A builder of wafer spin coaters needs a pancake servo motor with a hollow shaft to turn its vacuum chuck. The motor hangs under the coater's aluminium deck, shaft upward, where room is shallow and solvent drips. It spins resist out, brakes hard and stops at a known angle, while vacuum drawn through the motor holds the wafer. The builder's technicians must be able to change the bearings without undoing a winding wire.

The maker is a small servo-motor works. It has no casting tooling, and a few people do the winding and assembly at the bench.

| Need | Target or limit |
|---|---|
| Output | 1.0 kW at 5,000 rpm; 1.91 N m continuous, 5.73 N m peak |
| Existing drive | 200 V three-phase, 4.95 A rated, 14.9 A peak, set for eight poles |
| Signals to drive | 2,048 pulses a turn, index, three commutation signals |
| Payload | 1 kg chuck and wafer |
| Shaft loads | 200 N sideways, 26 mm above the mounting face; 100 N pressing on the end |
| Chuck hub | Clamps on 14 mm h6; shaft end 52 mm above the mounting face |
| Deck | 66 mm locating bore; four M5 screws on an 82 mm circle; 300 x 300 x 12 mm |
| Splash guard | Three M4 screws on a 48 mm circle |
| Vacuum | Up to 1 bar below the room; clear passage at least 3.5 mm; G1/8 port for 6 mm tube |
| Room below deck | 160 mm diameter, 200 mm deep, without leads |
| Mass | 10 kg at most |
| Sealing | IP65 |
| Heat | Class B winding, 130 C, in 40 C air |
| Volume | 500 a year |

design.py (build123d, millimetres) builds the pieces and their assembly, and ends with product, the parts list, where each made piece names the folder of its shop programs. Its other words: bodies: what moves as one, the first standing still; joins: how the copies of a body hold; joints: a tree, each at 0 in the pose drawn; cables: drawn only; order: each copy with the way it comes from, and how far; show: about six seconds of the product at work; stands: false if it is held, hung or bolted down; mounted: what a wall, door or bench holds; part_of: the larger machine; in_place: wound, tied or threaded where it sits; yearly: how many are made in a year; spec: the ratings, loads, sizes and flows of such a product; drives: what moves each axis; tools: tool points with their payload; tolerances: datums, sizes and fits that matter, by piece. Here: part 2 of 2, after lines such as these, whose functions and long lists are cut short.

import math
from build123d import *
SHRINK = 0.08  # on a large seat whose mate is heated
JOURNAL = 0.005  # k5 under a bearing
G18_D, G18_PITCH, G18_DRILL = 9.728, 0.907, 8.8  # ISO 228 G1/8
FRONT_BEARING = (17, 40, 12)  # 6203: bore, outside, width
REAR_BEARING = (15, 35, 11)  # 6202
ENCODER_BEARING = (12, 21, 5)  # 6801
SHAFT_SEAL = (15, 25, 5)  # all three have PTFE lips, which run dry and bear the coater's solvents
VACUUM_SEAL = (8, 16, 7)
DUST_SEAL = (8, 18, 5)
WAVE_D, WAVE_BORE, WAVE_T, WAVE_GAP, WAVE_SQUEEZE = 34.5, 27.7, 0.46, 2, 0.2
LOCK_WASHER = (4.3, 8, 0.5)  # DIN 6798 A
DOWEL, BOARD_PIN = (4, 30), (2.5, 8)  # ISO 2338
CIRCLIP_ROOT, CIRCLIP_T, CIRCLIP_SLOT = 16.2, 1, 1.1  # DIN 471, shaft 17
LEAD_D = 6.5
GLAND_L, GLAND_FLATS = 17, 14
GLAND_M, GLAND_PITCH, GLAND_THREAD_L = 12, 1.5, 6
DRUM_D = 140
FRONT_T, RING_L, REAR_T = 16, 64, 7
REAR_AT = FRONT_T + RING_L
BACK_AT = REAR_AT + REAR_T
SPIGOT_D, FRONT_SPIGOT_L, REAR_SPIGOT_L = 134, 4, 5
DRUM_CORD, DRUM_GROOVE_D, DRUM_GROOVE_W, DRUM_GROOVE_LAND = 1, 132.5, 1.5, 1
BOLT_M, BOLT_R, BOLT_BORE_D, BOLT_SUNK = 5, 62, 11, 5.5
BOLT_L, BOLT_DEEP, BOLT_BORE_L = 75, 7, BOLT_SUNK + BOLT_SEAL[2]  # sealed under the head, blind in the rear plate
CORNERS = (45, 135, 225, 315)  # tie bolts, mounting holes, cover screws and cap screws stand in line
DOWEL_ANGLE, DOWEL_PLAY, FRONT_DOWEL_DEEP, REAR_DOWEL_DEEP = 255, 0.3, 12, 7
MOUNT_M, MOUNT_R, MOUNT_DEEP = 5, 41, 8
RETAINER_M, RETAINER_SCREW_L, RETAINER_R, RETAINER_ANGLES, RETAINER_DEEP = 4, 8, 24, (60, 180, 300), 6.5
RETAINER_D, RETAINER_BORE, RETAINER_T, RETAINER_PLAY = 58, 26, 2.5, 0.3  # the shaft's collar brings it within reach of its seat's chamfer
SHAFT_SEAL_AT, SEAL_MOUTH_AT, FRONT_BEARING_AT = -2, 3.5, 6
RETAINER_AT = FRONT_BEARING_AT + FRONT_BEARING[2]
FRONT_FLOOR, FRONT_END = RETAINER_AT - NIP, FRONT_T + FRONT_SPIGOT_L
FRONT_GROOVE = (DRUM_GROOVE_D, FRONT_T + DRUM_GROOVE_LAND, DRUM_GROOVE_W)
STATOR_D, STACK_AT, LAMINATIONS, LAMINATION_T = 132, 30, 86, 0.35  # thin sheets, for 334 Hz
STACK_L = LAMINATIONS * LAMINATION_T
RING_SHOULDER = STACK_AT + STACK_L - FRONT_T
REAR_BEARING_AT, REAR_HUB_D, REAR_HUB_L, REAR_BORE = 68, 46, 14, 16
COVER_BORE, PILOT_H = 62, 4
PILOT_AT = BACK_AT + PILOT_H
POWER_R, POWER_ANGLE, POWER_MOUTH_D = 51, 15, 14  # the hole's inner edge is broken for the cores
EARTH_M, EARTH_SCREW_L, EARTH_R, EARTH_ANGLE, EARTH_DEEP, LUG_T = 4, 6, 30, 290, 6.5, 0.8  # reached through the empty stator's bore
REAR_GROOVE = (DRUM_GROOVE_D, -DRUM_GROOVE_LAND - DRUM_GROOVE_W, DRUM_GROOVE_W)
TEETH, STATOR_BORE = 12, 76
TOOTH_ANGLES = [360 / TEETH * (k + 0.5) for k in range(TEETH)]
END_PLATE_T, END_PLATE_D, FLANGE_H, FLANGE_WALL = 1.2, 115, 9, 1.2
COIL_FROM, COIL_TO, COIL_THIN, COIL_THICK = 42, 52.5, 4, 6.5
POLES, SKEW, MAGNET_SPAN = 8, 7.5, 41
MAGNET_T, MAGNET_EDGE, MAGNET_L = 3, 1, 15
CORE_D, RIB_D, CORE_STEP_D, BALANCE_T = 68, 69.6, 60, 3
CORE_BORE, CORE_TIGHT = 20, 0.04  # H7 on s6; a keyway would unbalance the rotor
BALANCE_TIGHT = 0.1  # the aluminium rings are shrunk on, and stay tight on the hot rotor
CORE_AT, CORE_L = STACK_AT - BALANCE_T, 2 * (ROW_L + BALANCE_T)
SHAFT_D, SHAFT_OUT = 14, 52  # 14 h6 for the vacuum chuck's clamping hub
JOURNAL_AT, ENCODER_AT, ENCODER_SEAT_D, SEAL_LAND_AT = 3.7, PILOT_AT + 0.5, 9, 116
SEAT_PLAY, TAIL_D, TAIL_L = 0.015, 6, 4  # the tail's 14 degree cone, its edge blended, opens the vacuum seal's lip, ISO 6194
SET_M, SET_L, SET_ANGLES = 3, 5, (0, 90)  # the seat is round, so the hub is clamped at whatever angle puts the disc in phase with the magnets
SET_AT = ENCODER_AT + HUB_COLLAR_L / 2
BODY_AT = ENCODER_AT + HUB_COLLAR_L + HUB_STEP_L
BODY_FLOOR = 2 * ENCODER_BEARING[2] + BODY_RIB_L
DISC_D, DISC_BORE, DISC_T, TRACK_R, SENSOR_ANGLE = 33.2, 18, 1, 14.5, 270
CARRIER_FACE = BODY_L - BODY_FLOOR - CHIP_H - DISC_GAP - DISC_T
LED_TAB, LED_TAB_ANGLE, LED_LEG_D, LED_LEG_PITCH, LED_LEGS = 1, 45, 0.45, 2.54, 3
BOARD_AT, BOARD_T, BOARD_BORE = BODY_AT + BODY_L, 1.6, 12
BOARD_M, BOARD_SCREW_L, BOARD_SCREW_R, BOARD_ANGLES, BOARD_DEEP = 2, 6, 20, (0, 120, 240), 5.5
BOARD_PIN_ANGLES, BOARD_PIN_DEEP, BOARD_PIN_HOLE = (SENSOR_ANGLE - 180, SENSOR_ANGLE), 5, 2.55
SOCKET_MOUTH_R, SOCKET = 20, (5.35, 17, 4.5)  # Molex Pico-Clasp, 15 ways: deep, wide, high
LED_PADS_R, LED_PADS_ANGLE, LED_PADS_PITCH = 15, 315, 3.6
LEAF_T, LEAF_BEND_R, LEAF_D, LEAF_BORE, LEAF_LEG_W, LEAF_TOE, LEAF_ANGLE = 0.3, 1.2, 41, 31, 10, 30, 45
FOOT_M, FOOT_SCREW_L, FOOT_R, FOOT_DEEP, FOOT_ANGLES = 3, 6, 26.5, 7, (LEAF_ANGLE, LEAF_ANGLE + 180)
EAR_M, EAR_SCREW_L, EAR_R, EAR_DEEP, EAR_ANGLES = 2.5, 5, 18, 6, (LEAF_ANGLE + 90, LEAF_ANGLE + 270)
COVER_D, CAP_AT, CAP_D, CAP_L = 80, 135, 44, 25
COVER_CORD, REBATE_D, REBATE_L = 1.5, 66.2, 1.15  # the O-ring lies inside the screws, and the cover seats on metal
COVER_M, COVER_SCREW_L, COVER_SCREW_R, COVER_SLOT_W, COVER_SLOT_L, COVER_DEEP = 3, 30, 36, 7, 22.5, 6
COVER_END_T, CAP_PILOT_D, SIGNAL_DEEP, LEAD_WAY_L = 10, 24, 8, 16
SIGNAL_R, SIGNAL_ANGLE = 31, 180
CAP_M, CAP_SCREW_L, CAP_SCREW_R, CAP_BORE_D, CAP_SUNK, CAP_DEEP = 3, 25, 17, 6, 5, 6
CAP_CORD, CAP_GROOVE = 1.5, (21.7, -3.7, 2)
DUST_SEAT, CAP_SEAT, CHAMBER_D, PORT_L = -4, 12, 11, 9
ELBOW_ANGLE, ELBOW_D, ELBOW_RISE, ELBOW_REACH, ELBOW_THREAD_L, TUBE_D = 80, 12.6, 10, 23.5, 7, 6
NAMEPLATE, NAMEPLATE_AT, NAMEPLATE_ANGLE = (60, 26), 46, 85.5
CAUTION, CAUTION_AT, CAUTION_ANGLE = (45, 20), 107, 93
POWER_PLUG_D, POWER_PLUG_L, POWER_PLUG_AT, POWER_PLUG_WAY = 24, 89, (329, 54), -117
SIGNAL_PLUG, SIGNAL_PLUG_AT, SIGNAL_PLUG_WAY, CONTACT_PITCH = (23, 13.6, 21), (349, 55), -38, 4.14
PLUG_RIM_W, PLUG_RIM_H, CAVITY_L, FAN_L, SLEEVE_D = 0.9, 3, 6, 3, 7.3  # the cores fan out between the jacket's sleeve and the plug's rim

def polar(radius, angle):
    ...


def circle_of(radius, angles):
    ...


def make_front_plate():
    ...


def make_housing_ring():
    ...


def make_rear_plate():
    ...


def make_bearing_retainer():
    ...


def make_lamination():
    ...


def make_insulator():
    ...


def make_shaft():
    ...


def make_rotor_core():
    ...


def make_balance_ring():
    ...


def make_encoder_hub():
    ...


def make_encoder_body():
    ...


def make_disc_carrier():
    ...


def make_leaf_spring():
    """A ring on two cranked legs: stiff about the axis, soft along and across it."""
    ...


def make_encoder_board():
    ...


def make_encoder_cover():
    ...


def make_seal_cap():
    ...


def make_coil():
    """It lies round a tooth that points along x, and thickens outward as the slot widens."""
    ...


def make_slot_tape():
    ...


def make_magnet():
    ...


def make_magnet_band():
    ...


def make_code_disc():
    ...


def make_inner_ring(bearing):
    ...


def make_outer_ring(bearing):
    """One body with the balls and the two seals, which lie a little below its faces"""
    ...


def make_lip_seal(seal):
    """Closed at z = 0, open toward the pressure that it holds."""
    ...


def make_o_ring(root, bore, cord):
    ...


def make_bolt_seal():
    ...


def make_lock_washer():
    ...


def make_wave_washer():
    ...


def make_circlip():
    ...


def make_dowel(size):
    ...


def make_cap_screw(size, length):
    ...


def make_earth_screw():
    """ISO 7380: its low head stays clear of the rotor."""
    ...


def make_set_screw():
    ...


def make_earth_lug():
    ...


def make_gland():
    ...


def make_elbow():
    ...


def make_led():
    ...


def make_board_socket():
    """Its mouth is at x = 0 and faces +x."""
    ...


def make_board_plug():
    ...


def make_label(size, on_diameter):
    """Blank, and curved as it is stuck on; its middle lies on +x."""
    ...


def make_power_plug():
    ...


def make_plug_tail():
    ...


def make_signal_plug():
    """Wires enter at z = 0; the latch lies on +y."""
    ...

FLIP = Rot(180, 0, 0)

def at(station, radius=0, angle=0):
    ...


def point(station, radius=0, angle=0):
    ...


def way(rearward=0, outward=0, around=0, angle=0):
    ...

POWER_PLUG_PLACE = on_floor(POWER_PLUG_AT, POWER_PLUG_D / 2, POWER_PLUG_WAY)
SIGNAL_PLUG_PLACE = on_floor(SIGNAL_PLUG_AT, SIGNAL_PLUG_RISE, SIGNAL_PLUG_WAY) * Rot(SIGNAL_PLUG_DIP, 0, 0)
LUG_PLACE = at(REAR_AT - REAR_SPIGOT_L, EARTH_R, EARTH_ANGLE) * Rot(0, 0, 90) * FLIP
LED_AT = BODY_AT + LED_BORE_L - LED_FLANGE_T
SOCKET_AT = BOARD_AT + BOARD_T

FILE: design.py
DOWELS_AT = (FRONT_END - FRONT_DOWEL_DEEP, REAR_AT - REAR_SPIGOT_L + REAR_DOWEL_DEEP - DOWEL[1])
MAGNET_PLACES = [(CORE_AT + CORE_L / 2 + (row - 1) * MAGNET_L, k * 360 / POLES + row * SKEW) for row in (0, 1) for k in range(POLES)]
ENCODER_BEARINGS_AT = (BODY_AT, BODY_AT + BODY_FLOOR - ENCODER_BEARING[2])


def middle(groove):
    return groove[1] + groove[2] / 2


if __name__ == "__main__":
    lamination, insulator, coil, magnet, balance_ring = make_lamination(), make_insulator(), make_coil(), make_magnet(), make_balance_ring()
    drum_o_ring, dowel, board_pin = make_o_ring(DRUM_GROOVE_D, SPIGOT_D, DRUM_CORD), make_dowel(DOWEL), make_dowel(BOARD_PIN)
    small_inner, small_outer = make_inner_ring(ENCODER_BEARING), make_outer_ring(ENCODER_BEARING)
    tie_bolt, retainer_screw = make_cap_screw(BOLT_M, BOLT_L), make_cap_screw(RETAINER_M, RETAINER_SCREW_L)
    cover_screw, cap_screw = make_cap_screw(COVER_M, COVER_SCREW_L), make_cap_screw(CAP_M, CAP_SCREW_L)
    foot_screw, ear_screw = make_cap_screw(FOOT_M, FOOT_SCREW_L), make_cap_screw(EAR_M, EAR_SCREW_L)
    board_screw, set_screw = make_cap_screw(BOARD_M, BOARD_SCREW_L), make_set_screw()
    bolt_seal, slot_tape, gland = make_bolt_seal(), make_slot_tape(), make_gland()

    assembly = Compound(children=[
        at(0) * make_front_plate(),  # Front plate-1
        at(FRONT_T) * make_housing_ring(),  # Housing ring-1
        at(REAR_AT) * make_rear_plate(),  # Rear plate-1
        *[at(z) * drum_o_ring for z in (middle(FRONT_GROOVE), REAR_AT + middle(REAR_GROOVE))],  # Drum O-ring
        *[at(BOLT_SUNK, BOLT_R, a) * FLIP * tie_bolt for a in CORNERS],  # Tie bolt
        *[at(BOLT_SUNK, BOLT_R, a) * bolt_seal for a in CORNERS],  # Bolt seal
        *[at(z, BOLT_R, DOWEL_ANGLE) * dowel for z in DOWELS_AT],  # Dowel
        at(SHAFT_SEAL_AT + SHAFT_SEAL[2]) * FLIP * make_lip_seal(SHAFT_SEAL),  # Shaft seal-1
        at(FRONT_BEARING_AT) * make_outer_ring(FRONT_BEARING),  # Front bearing outer-1
        at(FRONT_BEARING_AT) * make_inner_ring(FRONT_BEARING),  # Front bearing inner-1
        at(RETAINER_AT) * make_bearing_retainer(),  # Bearing retainer-1
        *[at(RETAINER_AT + RETAINER_T, RETAINER_R, a) * retainer_screw for a in RETAINER_ANGLES],  # Retainer screw
        at(REAR_BEARING_AT) * make_outer_ring(REAR_BEARING),  # Rear bearing outer-1
        at(REAR_BEARING_AT) * make_inner_ring(REAR_BEARING),  # Rear bearing inner-1
        at(REAR_BEARING_AT + REAR_BEARING[2] - WAVE_SQUEEZE / 2) * make_wave_washer(),  # Wave washer-1
        *[at(STACK_AT + k * LAMINATION_T) * lamination for k in range(LAMINATIONS)],  # Lamination
        *[at(STACK_AT + STACK_L / 2, 0, k * 360 / TEETH) * slot_tape for k in range(TEETH)],  # Slot tape
        at(STACK_AT) * FLIP * insulator,  # Insulator-1
        at(STACK_AT + STACK_L) * insulator,  # Insulator-2
        *[at(STACK_AT + STACK_L / 2, 0, a) * coil for a in TOOTH_ANGLES],  # Coil
        at(0) * make_shaft(),  # Shaft-1
        at(FRONT_BEARING_AT - CIRCLIP_T) * make_circlip(),  # Circlip-1
        at(CORE_AT) * make_rotor_core(),  # Rotor core-1
        *[at(z) * balance_ring for z in (CORE_AT, CORE_AT + CORE_L - BALANCE_T)],  # Balance ring
        *[at(z, 0, a) * magnet for z, a in MAGNET_PLACES],  # Magnet
        at(CORE_AT) * make_magnet_band(),  # Magnet band-1
        LUG_PLACE * make_earth_lug(),  # Earth lug-1
        LUG_PLACE * Pos(0, 0, LUG_T) * make_lock_washer(),  # Lock washer-1
        LUG_PLACE * Pos(0, 0, LUG_T + LOCK_WASHER[2]) * make_earth_screw(),  # Earth screw-1
        at(BACK_AT, POWER_R, POWER_ANGLE) * gland,  # Gland-1
        at(ENCODER_AT) * make_encoder_hub(),  # Encoder hub-1
        *[at(SET_AT, (ENCODER_SEAT_D - SEAT_PLAY) / 2 + SET_L, a) * Rot(0, 90, 0) * set_screw for a in SET_ANGLES],  # Set screw
        *[at(z) * small_inner for z in ENCODER_BEARINGS_AT],  # Encoder bearing inner
        *[at(z) * small_outer for z in ENCODER_BEARINGS_AT],  # Encoder bearing outer
        at(BODY_AT) * make_encoder_body(),  # Encoder body-1
        at(BODY_AT + BODY_FLOOR) * make_disc_carrier(),  # Disc carrier-1
        at(BODY_AT + BODY_FLOOR + CARRIER_FACE) * make_code_disc(),  # Code disc-1
        at(LED_AT, TRACK_R, SENSOR_ANGLE) * make_led(),  # Encoder LED-1
        at(BOARD_AT) * make_encoder_board(),  # Encoder board-1
        *[at(BOARD_AT - BOARD_PIN_DEEP, BOARD_SCREW_R, a) * board_pin for a in BOARD_PIN_ANGLES],  # Board pin
        *[at(SOCKET_AT, BOARD_SCREW_R, a) * board_screw for a in BOARD_ANGLES],  # Board screw
        at(SOCKET_AT, SOCKET_MOUTH_R, SIGNAL_ANGLE) * make_board_socket(),  # Board socket-1
        at(SOCKET_AT + SOCKET[2] / 2, SOCKET_MOUTH_R, SIGNAL_ANGLE) * make_board_plug(),  # Board plug-1
        at(BODY_AT, 0, LEAF_ANGLE) * FLIP * make_leaf_spring(),  # Leaf spring-1
        *[at(BODY_AT - LEAF_T, EAR_R, a) * FLIP * ear_screw for a in EAR_ANGLES],  # Spring screw
        *[at(PILOT_AT + LEAF_T, FOOT_R, a) * foot_screw for a in FOOT_ANGLES],  # Foot screw
        at(BACK_AT + REBATE_L / 2) * make_o_ring(COVER_BORE, COVER_BORE + 2 * COVER_CORD, COVER_CORD),  # Cover O-ring-1
        at(BACK_AT) * make_encoder_cover(),  # Encoder cover-1
        *[at(CAP_AT - COVER_SLOT_L, COVER_SCREW_R, a) * cover_screw for a in CORNERS],  # Cover screw
        at(CAP_AT, SIGNAL_R, SIGNAL_ANGLE) * gland,  # Gland-2
        at(CAP_AT) * make_seal_cap(),  # Seal cap-1
        at(CAP_AT + middle(CAP_GROOVE)) * make_o_ring(CAP_GROOVE[0], CAP_PILOT_D, CAP_CORD),  # Cap O-ring-1
        at(CAP_AT + CAP_SEAT) * FLIP * make_lip_seal(VACUUM_SEAL),  # Vacuum seal-1
        at(CAP_AT + DUST_SEAT - DUST_SEAL[2]) * make_lip_seal(DUST_SEAL),  # Dust seal-1
        *[at(CAP_AT + CAP_L - CAP_SUNK, CAP_SCREW_R, a) * cap_screw for a in CORNERS],  # Cap screw
        at(CAP_AT + CAP_L, 0, ELBOW_ANGLE) * make_elbow(),  # Vacuum elbow-1
        at(NAMEPLATE_AT, 0, NAMEPLATE_ANGLE) * make_label(NAMEPLATE, DRUM_D),  # Nameplate-1
        at(CAUTION_AT, 0, CAUTION_ANGLE) * make_label(CAUTION, COVER_D),  # Caution label-1
        POWER_PLUG_PLACE * make_power_plug(),  # Power plug-1
        POWER_PLUG_PLACE * Pos(0, 0, POWER_PLUG_L) * make_plug_tail(),  # Plug tail-1
        SIGNAL_PLUG_PLACE * make_signal_plug(),  # Encoder plug-1
    ])


# ================================================================ wiring
def cable(d, finish, *stops):
    return {"d": d, "finish": finish, "through": [["housing", spot, heading] for spot, heading in stops]}


def stop(station, radius, angle, rearward=0, outward=0, around=0):
    return point(station, radius, angle), way(rearward, outward, around, angle)


def coil_top(radius):
    """The station of a coil's rear end."""
    return STACK_AT + STACK_L + END_PLATE_T + COIL_THIN + (COIL_THICK - COIL_THIN) * (radius - COIL_FROM) / (COIL_TO - COIL_FROM)


LINK_D, LINK_AT, CORE_WIRE_D, CORE_BEND_R, LED_WIRE_D, SIGNAL_WIRE_D = 1.3, 69.5, 2, 8.5, 0.8, 0.7
LANES = (43.5, 47, 50.5)  # the links of U, V and W lie at these radii
TOOTH_PITCH = 360 / TEETH
FIRST_COILS = [POWER_ANGLE + k * TOOTH_PITCH for k in (3, 4, 5)]  # far enough round for the joints to be made outside the winding
POWER_JACKET_AT, SIGNAL_JACKET_AT = BACK_AT - GLAND_THREAD_L, CAP_AT - GLAND_THREAD_L  # the jackets end with the glands' threads
CORES_AT = POWER_JACKET_AT - CORE_BEND_R  # the power cores lie between the links and the rear plate
SIGNAL_COLOURS = [*["blue", "grey"] * 3, "red", "black", "grey", *["yellow", "white"] * 3]  # W, V, U; 5 V, 0 V, shield; Z, B, A
REARWARD, FORWARD = [1, 0, 0], [-1, 0, 0]


def link(radius, start, end, aside=4):
    """The winding wire, sleeved, from the coil at one angle to the coil at another; its ends lie aside of their middles."""
    steps = round((end - start) / TOOTH_PITCH)
    over = [stop(LINK_AT, radius, start + TOOTH_PITCH * (k + 0.5), around=1) for k in range(steps)]
    return cable(LINK_D, "copper", stop(coil_top(radius), radius, start + aside, 0.4, 0, 1), *over, stop(coil_top(radius), radius, end - aside, -0.4, 0, 1))


def power_core(finish, across, above, toward, *stops):
    """One core: from the plug along the jacket, through a quarter turn toward an angle round the axis, and on to its end."""
    def beside(spot, heading):
        level = Vector(0, 0, 1).cross(Vector(heading)).normalized()
        return list(Vector(spot) + level * across + Vector(heading).cross(level) * above), list(-Vector(heading))

    jacket = [beside(*place) for place in POWER_LEAD[::-1]]
    ahead, aside = Vector(FORWARD), Vector(way(outward=1, angle=toward))
    centre = Vector(jacket[-1][0]) + aside * CORE_BEND_R
    arc = [(list(centre + (ahead * sin - aside * cos) * CORE_BEND_R), list(ahead * cos + aside * sin)) for cos, sin in circle_of(1, (45, 90))]
    return cable(CORE_WIRE_D, finish, *jacket, *arc, *stops)


def laced(phase):
    """A phase's core runs along its lane over the end turns, tied to them, and comes down on its first coil."""
    lane, coil = LANES[phase], FIRST_COILS[phase]
    over = [stop(CORES_AT, lane, coil - k * TOOTH_PITCH, around=1) for k in range(phase + 2, 0, -1)]
    return [*over, stop(coil_top(lane), lane, coil - 4, -0.4, 0, 1)]


def led_wire(finish, side):
    turn = side * 5
    pad = LED_PADS_ANGLE + side * math.degrees(LED_PADS_PITCH / 2 / LED_PADS_R)
    return cable(LED_WIRE_D, finish,
                 stop(LED_AT - LED_LEGS, TRACK_R, SENSOR_ANGLE + turn, -1), stop(BODY_AT - 0.5, TRACK_R, SENSOR_ANGLE + turn, -1),
                 stop(BODY_AT - 4.5, 19.5, SENSOR_ANGLE + turn, 0, 1), stop(BODY_AT + 1, 25.5, SENSOR_ANGLE + turn + 3, 1, 0, 0.3),
                 stop(SOCKET_AT - 2, 25.5, pad - 8, 1, 0, 0.4), stop(SOCKET_AT + 2, 21.5, pad - 2, 0, -1, 0.2),
                 stop(SOCKET_AT + LED_WIRE_D / 2, LED_PADS_R, pad, 0, -1))  # soldered flat on top, since the disc runs close under the board


def in_jacket(pin):
    return Pos((pin % 3 - 1) * 0.9, (pin // 3 - 2) * 0.9)


def signal_core(pin, colour):
    """One core of the encoder lead, from its place in the board plug to its place in the jacket."""
    start = at(SOCKET_AT + SOCKET[2] / 2, SOCKET_MOUTH_R + 2, SIGNAL_ANGLE) * Pos(0, pin - 7)
    ends = [(list((at(station, SIGNAL_R, SIGNAL_ANGLE) * in_jacket(pin)).position), REARWARD) for station in (SIGNAL_JACKET_AT - 1.5, SIGNAL_JACKET_AT)]
    return cable(SIGNAL_WIRE_D, f"{colour} plastic", (list(start.position), way(outward=1, angle=SIGNAL_ANGLE)), *ends)


def signal_tail(pin, colour):
    """The same core's other end, from the jacket to its contact in the encoder plug."""
    y, x, _ = in_jacket(pin).position
    contact = (pin // 3 - 2) * CONTACT_PITCH, (pin % 3 - 1) * CONTACT_PITCH
    spots = [(x, y, -FAN_L), (*contact, PLUG_RIM_H + 1), (*contact, PLUG_RIM_H + CAVITY_L)]
    return cable(SIGNAL_WIRE_D, f"{colour} plastic", *[(list((SIGNAL_PLUG_PLACE * Pos(spot)).position), SIGNAL_LEAD[-1][1]) for spot in spots])


def loose(*spots):
    """A lead through points in the air, each heading from the point before to the one after."""
    return [(list(here), list((Vector(after) - Vector(before)).normalized())) for before, here, after in zip(spots, spots[1:], spots[2:])]


POWER_OUT, SIGNAL_OUT = point(BACK_AT + GLAND_L, POWER_R, POWER_ANGLE), point(CAP_AT + GLAND_L, SIGNAL_R, SIGNAL_ANGLE)
POWER_END, SIGNAL_END = list(POWER_PLUG_PLACE.position), list((SIGNAL_PLUG_PLACE * Pos(0, 0, -FAN_L)).position)
POWER_LEAD = [
    (point(POWER_JACKET_AT, POWER_R, POWER_ANGLE), REARWARD), (POWER_OUT, REARWARD),
    *loose(POWER_OUT, (155, 50, 82), (184, 56, 81), (219, 70, 78), (258, 85, 71), (287, 91, 60), (322, 97, 40), (336, 82, 22), POWER_END),
    (POWER_END, [*polar(1, POWER_PLUG_WAY), 0])]
SIGNAL_LEAD = [
    (point(SIGNAL_JACKET_AT, SIGNAL_R, SIGNAL_ANGLE), REARWARD), (SIGNAL_OUT, REARWARD),
    *loose(SIGNAL_OUT, (178, -21, 69), (204, -2, 66), (250, 31, 57), (282, 53, 47), (304, 60, 37), (326, 62, 24), SIGNAL_END),
    (SIGNAL_END, list(Plane(SIGNAL_PLUG_PLACE).z_dir))]

# Rails, both from the servo drive, which also holds the mains fuses, the overload and earth fault trips and the stop circuit:
#   200 V three-phase, 4.95 A rated, 14.9 A peak: power plug, 4 x 0.75 mm2 lead, gland, then U (red), V (white) and W (black)
#     to the first coil of each phase, brazed and sleeved; four coils in series a phase; star point at the last three. Earth (green),
#     which has the most free length, to its own screw on the rear plate; ring, front plate and cover seat on it metal to metal.
#   5 V, 0.2 A: encoder plug, shielded lead of 7 pairs, gland, board plug, encoder board
cables = [
    cable(LEAD_D, "dark grey rubber", *POWER_LEAD),
    cable(LEAD_D, "dark grey rubber", *SIGNAL_LEAD),
    *[cable(SLEEVE_D, "black rubber", *lead[-2:]) for lead in (POWER_LEAD, SIGNAL_LEAD)],  # heat-shrink sleeves on the jackets' ends
    power_core("red plastic", -1.5, 0, POWER_ANGLE + 115, *laced(0)),
    power_core("white plastic", 0, 1.5, POWER_ANGLE + 108, *laced(1)),
    power_core("black plastic", 1.5, 0, POWER_ANGLE + 98, *laced(2)),
    power_core("green plastic", 0, -1.5, POWER_ANGLE - 105, stop(CORES_AT, 43, POWER_ANGLE - 35, 0, -0.5, -1),
               (list((LUG_PLACE * Pos(12, 0, 1.9)).position), list(-Plane(LUG_PLACE).x_dir))),
    *[link(r, first + 3 * TOOTH_PITCH * k, first + 3 * TOOTH_PITCH * (k + 1)) for r, first in zip(LANES, FIRST_COILS) for k in range(3)],
    *[link(LANES[0], first + 9 * TOOTH_PITCH, first + 10 * TOOTH_PITCH, aside=0) for first in FIRST_COILS[:2]],  # the star
    *[signal_core(pin, colour) for pin, colour in enumerate(SIGNAL_COLOURS)],
    *[signal_tail(pin, colour) for pin, colour in enumerate(SIGNAL_COLOURS)],
    led_wire("red plastic", 1),
    led_wire("black plastic", -1),
]


# ================================================================ product
def copies(name, count):
    return [f"{name}-{k + 1}" for k in range(count)]


def made(folder, material, finish):
    return {"folder": folder, "material": material, "finish": finish}


def bought(name, material, finish, grams, **more):
    return {"bought": name, "material": material, "finish": finish, "grams": grams, **more}


def male(d, pitch, length):
    return [{"male": True, "d": d, "pitch": pitch, "from": [0, 0, 0], "to": [0, 0, -length]}]


def screw(size, length):
    return {"bought": f"ISO4762 M{size}x{length}", "finish": "stainless steel"}


def seat_size(d, z, size):
    return {"at": [d / 2, 0, z], "size": size}


def put(names, side, travel):
    return {"put": [names] if isinstance(names, str) else names, "from": side, "travel": travel}


def first(name):
    return {"put": [name]}


def bearing(name, number=1):
    return [f"{name} inner-{number}", f"{name} outer-{number}"]


STACK, TAPES = copies("Lamination", LAMINATIONS), copies("Slot tape", TEETH)
COILS, MAGNETS = copies("Coil", TEETH), copies("Magnet", 2 * POLES)
UP, DRUM_FINISH = [0, 0, 1], "#a4a5a8 nickel"

product = {
    "name": "Hollow-shaft spinner servo motor, 1 kW",
    "yearly": 500,
    "part_of": "wafer spin coater",
    "stands": False,
    "mounted": ["Front plate-1"],
    "pieces": {
        "Front plate": made("front_plate", "steel C45", DRUM_FINISH),
        "Housing ring": made("housing_ring", "mild steel S235", DRUM_FINISH),
        "Rear plate": made("rear_plate", "steel C45", DRUM_FINISH),
        "Bearing retainer": made("bearing_retainer", "structural steel S355", "zinc steel"),
        "Lamination": made("lamination", "electrical steel M270-35A", "steel"),
        "Insulator": made("insulator", "PA6-GF30 V0", "black plastic"),
        "Shaft": made("shaft", "stainless steel 420", "stainless steel"),
        "Rotor core": made("rotor_core", "steel C45", "blackened steel"),
        "Balance ring": made("balance_ring", "aluminium 6061-T6", "aluminium"),
        "Encoder hub": made("encoder_hub", "stainless steel 303", "stainless steel"),
        "Encoder body": made("encoder_body", "aluminium 6061-T6", "aluminium"),
        "Disc carrier": made("disc_carrier", "stainless steel 420", "stainless steel"),  # it grows with heat nearly as glass does
        "Leaf spring": made("leaf_spring", "stainless spring steel 301", "stainless steel"),
        "Encoder board": made("encoder_board", "FR4", "green plastic"),
        "Encoder cover": made("encoder_cover", "aluminium 6061-T6", "aluminium"),
        "Seal cap": made("seal_cap", "aluminium 6061-T6", "#3c434f anodised"),
        "Coil": bought("enamelled copper winding wire 1.0 mm, class F, 32 turns", "copper", "copper", 24),
        "Slot tape": bought("self-adhesive aramid paper tape 8 x 0.13, class F", "aramid paper", "#e6dcb8 plastic", 0.1),
        "Magnet": bought("neodymium arc magnet N38SH, nickel plated, 24 x 15 x 3", "neodymium", "nickel", 6.5),
        "Magnet band": bought("glass fibre banding tape in epoxy, 0.3 mm", "glass fibre", "#c9b878 plastic", 4.5),
        "Front bearing inner": {"bought": "BEARING 6203"},
        "Front bearing outer": {"bought": "BEARING 6203"},
        "Rear bearing inner": {"bought": "BEARING 6202"},
        "Rear bearing outer": {"bought": "BEARING 6202"},
        "Encoder bearing inner": {"bought": "BEARING 6801"},
        "Encoder bearing outer": {"bought": "BEARING 6801"},
        "Shaft seal": bought("rotary shaft lip seal 15 x 25 x 5, dry-running PTFE lip in a stainless case", "PTFE", "stainless steel", 4),
        "Vacuum seal": bought("rotary shaft lip seal 8 x 16 x 7, dry-running PTFE lip in a stainless case, vacuum to 5 bar, 15 m/s", "PTFE", "stainless steel", 3),
        "Dust seal": bought("rotary shaft lip seal 8 x 18 x 5, dry-running PTFE lip in a stainless case", "PTFE", "stainless steel", 3),
        "Drum O-ring": {"bought": "ORING 132x1", "material": "rubber FKM"},
        "Cover O-ring": {"bought": "ORING 62x1.5", "material": "rubber FKM"},
        "Bolt seal": bought("bonded sealing washer M5, 5.7 x 9 x 1, stainless and NBR", "stainless steel 304", "stainless steel", 0.3),
        "Cap O-ring": {"bought": "ORING 21.5x1.5", "material": "rubber FKM"},
        "Wave washer": bought("wave spring for a 35 mm bearing, free height 4.1, 89 N at 2", "spring steel", "blackened steel", 1.2, flexible=True),
        "Circlip": bought("circlip DIN 471 17 x 1", "spring steel", "blackened steel", 0.8, flexible=True),
        "Dowel": {"bought": f"ISO2338 {DOWEL[0]}x{DOWEL[1]}"},
        "Board pin": {"bought": f"ISO2338 {BOARD_PIN[0]}x{BOARD_PIN[1]}"},
        "Code disc": bought("glass code disc 33.2 x 18 x 1, 2048 lines, index and 8-pole commutation tracks", "glass", "clear", 1.5),
        "Encoder LED": bought("infrared LED 850 nm, 50 mA, hermetic TO-46 with a collimating lens, isolated case, 125 C", "nickel alloy Kovar", "nickel", 0.3),
        "Board socket": bought("Molex Pico-Clasp 202396-1507 keyed socket, 15 ways, 105 C", "PA6-GF30", "white plastic", 0.5),
        "Board plug": bought("Molex Pico-Clasp 501330-1500 keyed plug, 15 ways, 105 C", "PBT-GF30", "white plastic", 0.3),
        "Earth lug": bought("crimp ring terminal M4, 0.75 mm2, protective earth", "copper", "tin", 0.7),
        "Lock washer": bought("serrated lock washer DIN 6798 A 4.3", "spring steel", "zinc steel", 0.13),
        "Gland": bought("cable gland M12 x 1.5, IP68, with O-ring and clamping seal", "brass C360", "nickel", 12, threads=male(GLAND_M, GLAND_PITCH, GLAND_THREAD_L)),
        # The elbow has a brass stem, whose R1/8 taper seals in the parallel port
        "Vacuum elbow": bought("push-in swivel elbow 1/8 for 6 mm tube, thread coated with sealant", "PBT-GF30", "#c4c9cd plastic", 9, threads=male(G18_D, G18_PITCH, ELBOW_THREAD_L)),
        "Nameplate": bought("self-adhesive polyester label 60 x 26", "PET", "#dfe8f2 plastic", 0.2),
        "Caution label": bought("self-adhesive polyester label 45 x 20", "PET", "#c9c060 plastic", 0.1),
        "Power plug": bought("keyed 4-pole plug and socket pair, 250 V 15 A, in heat-shrink sleeve", "PA6", "#d6d3c2 plastic", 25),
        "Plug tail": bought("sleeved end of the drive's 4 x 0.75 mm2 cable", "rubber NBR", "black rubber", 1),
        "Encoder plug": bought("keyed 15-way plug, AMP Mini Universal MATE-N-LOK", "PA6", "#d9d6cc plastic", 7),
        "Tie bolt": screw(BOLT_M, BOLT_L),
        "Retainer screw": screw(RETAINER_M, RETAINER_SCREW_L),
        "Earth screw": {"bought": f"ISO7380 M{EARTH_M}x{EARTH_SCREW_L}"},
        "Cover screw": screw(COVER_M, COVER_SCREW_L),
        "Cap screw": screw(CAP_M, CAP_SCREW_L),
        "Foot screw": screw(FOOT_M, FOOT_SCREW_L),
        "Spring screw": screw(EAR_M, EAR_SCREW_L),
        "Board screw": screw(BOARD_M, BOARD_SCREW_L),
        "Set screw": {"bought": f"ISO4026 M{SET_M}x{SET_L}"},
    },
    "tolerances": {  # of the seats that hold by their fit alone, on the sizes as drawn
        "Shaft": {"features": [
            seat_size(CORE_BORE + CORE_TIGHT, CORE_AT + CORE_L / 2, [-0.005, 0.008]),  # s6
            seat_size(FRONT_BEARING[0] + JOURNAL, FRONT_BEARING_AT + FRONT_BEARING[2] / 2, "js5"),  # k5
            seat_size(REAR_BEARING[0] + JOURNAL, REAR_BEARING_AT + REAR_BEARING[2] / 2, "js5")]},  # k5
        "Rotor core": {"features": [
            seat_size(CORE_BORE, CORE_L / 2, "H7"),
            *[seat_size(CORE_STEP_D + BALANCE_TIGHT, z, "js7") for z in (BALANCE_T / 2, CORE_L - BALANCE_T / 2)]]},
        "Balance ring": {"features": [seat_size(CORE_STEP_D, BALANCE_T / 2, "JS7")]},
        "Housing ring": {"features": [seat_size(STATOR_D, RING_SHOULDER - STACK_L / 2, "JS7")]},
        "Lamination": {"features": [seat_size(STATOR_D + SHRINK, LAMINATION_T / 2, [-0.03, 0.08])]},  # the blank grows as the die wears
    },
    "bodies": {
        "housing": ["Front plate-1"],
        "rotor": ["Shaft-1", "Circlip-1", "Rotor core-1", *copies("Balance ring", 2), *MAGNETS, "Magnet band-1",
                  "Front bearing inner-1", "Rear bearing inner-1", "Encoder hub-1", *copies("Set screw", 2),
                  *copies("Encoder bearing inner", 2), "Disc carrier-1", "Code disc-1"],
    },
    "joins": [
        *[[a, b, "weld"] for a, b in zip(STACK, STACK[1:])],  # four laser seams run down the grooves of the whole stack
        *[[sheet, "Housing ring-1", "press"] for sheet in STACK],  # the heated ring is shrunk over the stack
        *[[tape, STACK[LAMINATIONS // 2], "glue"] for tape in TAPES],  # each sticks to all the sheets that it covers
        *[[name, half, "tie"] for name in COILS for half in copies("Insulator", 2)],  # wound over both, then varnished
        ["Dowel-1", "Front plate-1", "press"],
        ["Dowel-2", "Rear plate-1", "press"],
        ["Rotor core-1", "Shaft-1", "press"],
        *[[ring, "Rotor core-1", "press"] for ring in copies("Balance ring", 2)],
        *[[name, "Rotor core-1", "glue"] for name in MAGNETS],
        *[["Magnet band-1", ring, "tie"] for ring in copies("Balance ring", 2)],  # wound wet over magnets and rings, and cured
        ["Front bearing inner-1", "Shaft-1", "press"],
        ["Rear bearing inner-1", "Shaft-1", "press"],
        ["Circlip-1", "Shaft-1", "snap"],
        ["Shaft seal-1", "Front plate-1", "press"],
        *[[seal, "Seal cap-1", "press"] for seal in ("Vacuum seal-1", "Dust seal-1")],
        ["Encoder bearing inner-1", "Encoder hub-1", "press"],
        ["Encoder bearing inner-2", "Encoder hub-1", "glue"],
        *[[pin, "Encoder body-1", "press"] for pin in copies("Board pin", 2)],
        *[[ring, "Encoder body-1", "glue"] for ring in copies("Encoder bearing outer", 2)],
        ["Disc carrier-1", "Encoder hub-1", "glue"],
        ["Code disc-1", "Disc carrier-1", "glue"],
        ["Encoder LED-1", "Encoder body-1", "glue"],
        ["Board socket-1", "Encoder board-1", "solder"],
        ["Board plug-1", "Board socket-1", "press"],  # a lock that comes apart by hand
        ["Plug tail-1", "Power plug-1", "crimp"],  # its cores are crimped to the contacts, and the sleeve is shrunk over it
        ["Nameplate-1", "Housing ring-1", "glue"],
        ["Caution label-1", "Encoder cover-1", "glue"],
    ],
    "joints": [{"name": "spindle", "type": "hinge", "on": "housing", "moves": "rotor", "at": point(FRONT_BEARING_AT), "axis": REARWARD}],
    "drives": [{"joint": "spindle", "by": ["Coil-1", "Magnet-1"], "rated": 1.91, "peak": 5.73, "speed": 30000, "brake": False}],
    "tools": [{"on": "Shaft-1", "at": point(-SHAFT_OUT), "payload_kg": 1}],
    "cables": cables,
    "order": [
        {"group": "stack", "steps": [first(STACK[0]), *[put(sheet, REARWARD, 10) for sheet in STACK[1:]]]},
        {"group": "stator", "steps": [
            first("@stack"), put(TAPES, REARWARD, 25), put("Insulator-1", FORWARD, 30), put("Insulator-2", REARWARD, 30),
            {"put": COILS, "in_place": "wound"}]},  # the power lead is joined and laced to the open stator, which is then varnished

        {"group": "rear end", "steps": [
            first("Rear plate-1"), put("Dowel-2", FORWARD, 15), put("Drum O-ring-2", FORWARD, 35), put("Gland-1", REARWARD, 20)]},
        {"group": "drum", "steps": [
            first("Housing ring-1"), put("@stator", FORWARD, 70),
            put("@rear end", REARWARD, 35),  # it slides down the power lead, which gets its plug last; then the gland is tightened
            *[put(name, FORWARD, 70) for name in ("Earth lug-1", "Lock washer-1", "Earth screw-1", "Wave washer-1")]]},  # through the stator's bore
        {"group": "rotor set", "steps": [
            first("Shaft-1"), put("Rotor core-1", REARWARD, 130), put("Balance ring-1", FORWARD, 90), put("Balance ring-2", REARWARD, 95),
            *[put(name, way(outward=1, angle=a), 10) for name, (_, a) in zip(MAGNETS, MAGNET_PLACES)],  # laid in their seats unmagnetised
            {"put": ["Magnet band-1"], "in_place": "wound"},  # the rotor is magnetised and balanced after this
            put("Bearing retainer-1", FORWARD, 80), put(bearing("Front bearing"), FORWARD, 80), put("Circlip-1", FORWARD, 65),
            put(bearing("Rear bearing"), REARWARD, 90)]},
        {"group": "front end", "steps": [
            first("Front plate-1"), put("Shaft seal-1", REARWARD, 30), put("Dowel-1", REARWARD, 20), put("Drum O-ring-1", REARWARD, 30),
            put("@rotor set", REARWARD, 80),  # the retainer is led into its seat by its tab
            put(copies("Retainer screw", 3), REARWARD, 150)]},  # through the holes in the rotor core; stainless, so the magnets don't pull them
        {"group": "board", "steps": [first("Encoder board-1"), put("Board socket-1", REARWARD, 10)]},
        {"group": "hub", "steps": [first("Encoder hub-1"), put(bearing("Encoder bearing", 1), REARWARD, 20)]},  # pressed by its inner ring
        {"group": "encoder", "steps": [
            first("Encoder body-1"), put(copies("Board pin", 2), REARWARD, 10), put("Encoder LED-1", FORWARD, 20),
            put("Leaf spring-1", FORWARD, 15), put(copies("Spring screw", 2), FORWARD, 20),
            put("@hub", FORWARD, 30), put(bearing("Encoder bearing", 2), REARWARD, 20),
            put("Disc carrier-1", REARWARD, 15),  # the glue cures with 15 N on the carrier, which leaves the pair preloaded across the rib
            put("Code disc-1", REARWARD, 15),  # its track is centred to 0.005 under a microscope, the hub turning, before the glue is cured
            put("@board", REARWARD, 15), put(copies("Board screw", 3), REARWARD, 15)]},
        {"group": "cover", "steps": [first("Encoder cover-1"), put("Gland-2", REARWARD, 20)]},
        {"group": "cap", "steps": [
            first("Seal cap-1"), put("Vacuum seal-1", FORWARD, 30), put("Dust seal-1", FORWARD, 15), put("Cap O-ring-1", FORWARD, 15)]},
        {"group": "power end", "steps": [first("Power plug-1"), put("Plug tail-1", [*polar(1, POWER_PLUG_WAY), 0], 20)]},
        first("@drum"),
        put("@front end", FORWARD, 140),  # on a guide, since the magnets pull it aside; it comes out the same way, and no wire is undone
        put(copies("Bolt seal", 4), FORWARD, 15),
        put(copies("Tie bolt", 4), FORWARD, 95),
        put("@encoder", REARWARD, 65),
        # Direct current holds the rotor on a pole; the hub is turned to the edge of track U, and clamped.
        *[put(name, way(outward=1, angle=a), 30) for name, a in zip(copies("Set screw", 2), SET_ANGLES)],
        put(copies("Foot screw", 2), REARWARD, 70),  # tightened once the phase is trimmed
        put("Board plug-1", way(outward=1, angle=SIGNAL_ANGLE), 15),
        put("Cover O-ring-1", REARWARD, 70),
        put("@cover", REARWARD, 70),  # it slides along the encoder lead while the gland is loose
        put(copies("Cover screw", 4), REARWARD, 75),
        put("@cap", REARWARD, 30),
        put(copies("Cap screw", 4), REARWARD, 35),
        put("Vacuum elbow-1", REARWARD, 20),
        put(["Nameplate-1", "Caution label-1"], UP, 50),
        put("@power end", UP, 30),
        put("Encoder plug-1", UP, 30),
    ],
    "show": [
        {"move": {"spindle": 180}, "seconds": 1.5},
        {"move": {"spindle": 1620}, "seconds": 3, "steady": True},
        {"move": {"spindle": 1890}, "seconds": 1},
        {"move": {"spindle": 1800}, "seconds": 0.8},
    ],
    "spec": {
        "grams": 8000,
        "volts": 200, "watts": 1000, "ip": 65,
        "mates": [["Front plate-1", f"PCD {2 * MOUNT_R}"], ["Seal cap-1", "G1/8"]],
        "loads": [
            {"on": "Shaft-1", "newtons": 200, "way": [0, 0, -1], "at": point(-SHAFT_OUT / 2)},
            {"on": "Shaft-1", "newtons": 100, "way": REARWARD, "at": point(-SHAFT_OUT)},
            {"joint": "spindle", "newton_metres": 5.73}],
        # The chuck's vacuum, which lies up to 1 bar below the room and not above it
        "flows": [{"of": "air", "bar": 1, "in": point(3 - SHAFT_OUT), "out": point(CAP_AT + CAP_L + ELBOW_RISE, ELBOW_REACH - 3, ELBOW_ANGLE), "bore": 3.5}],
    },
}
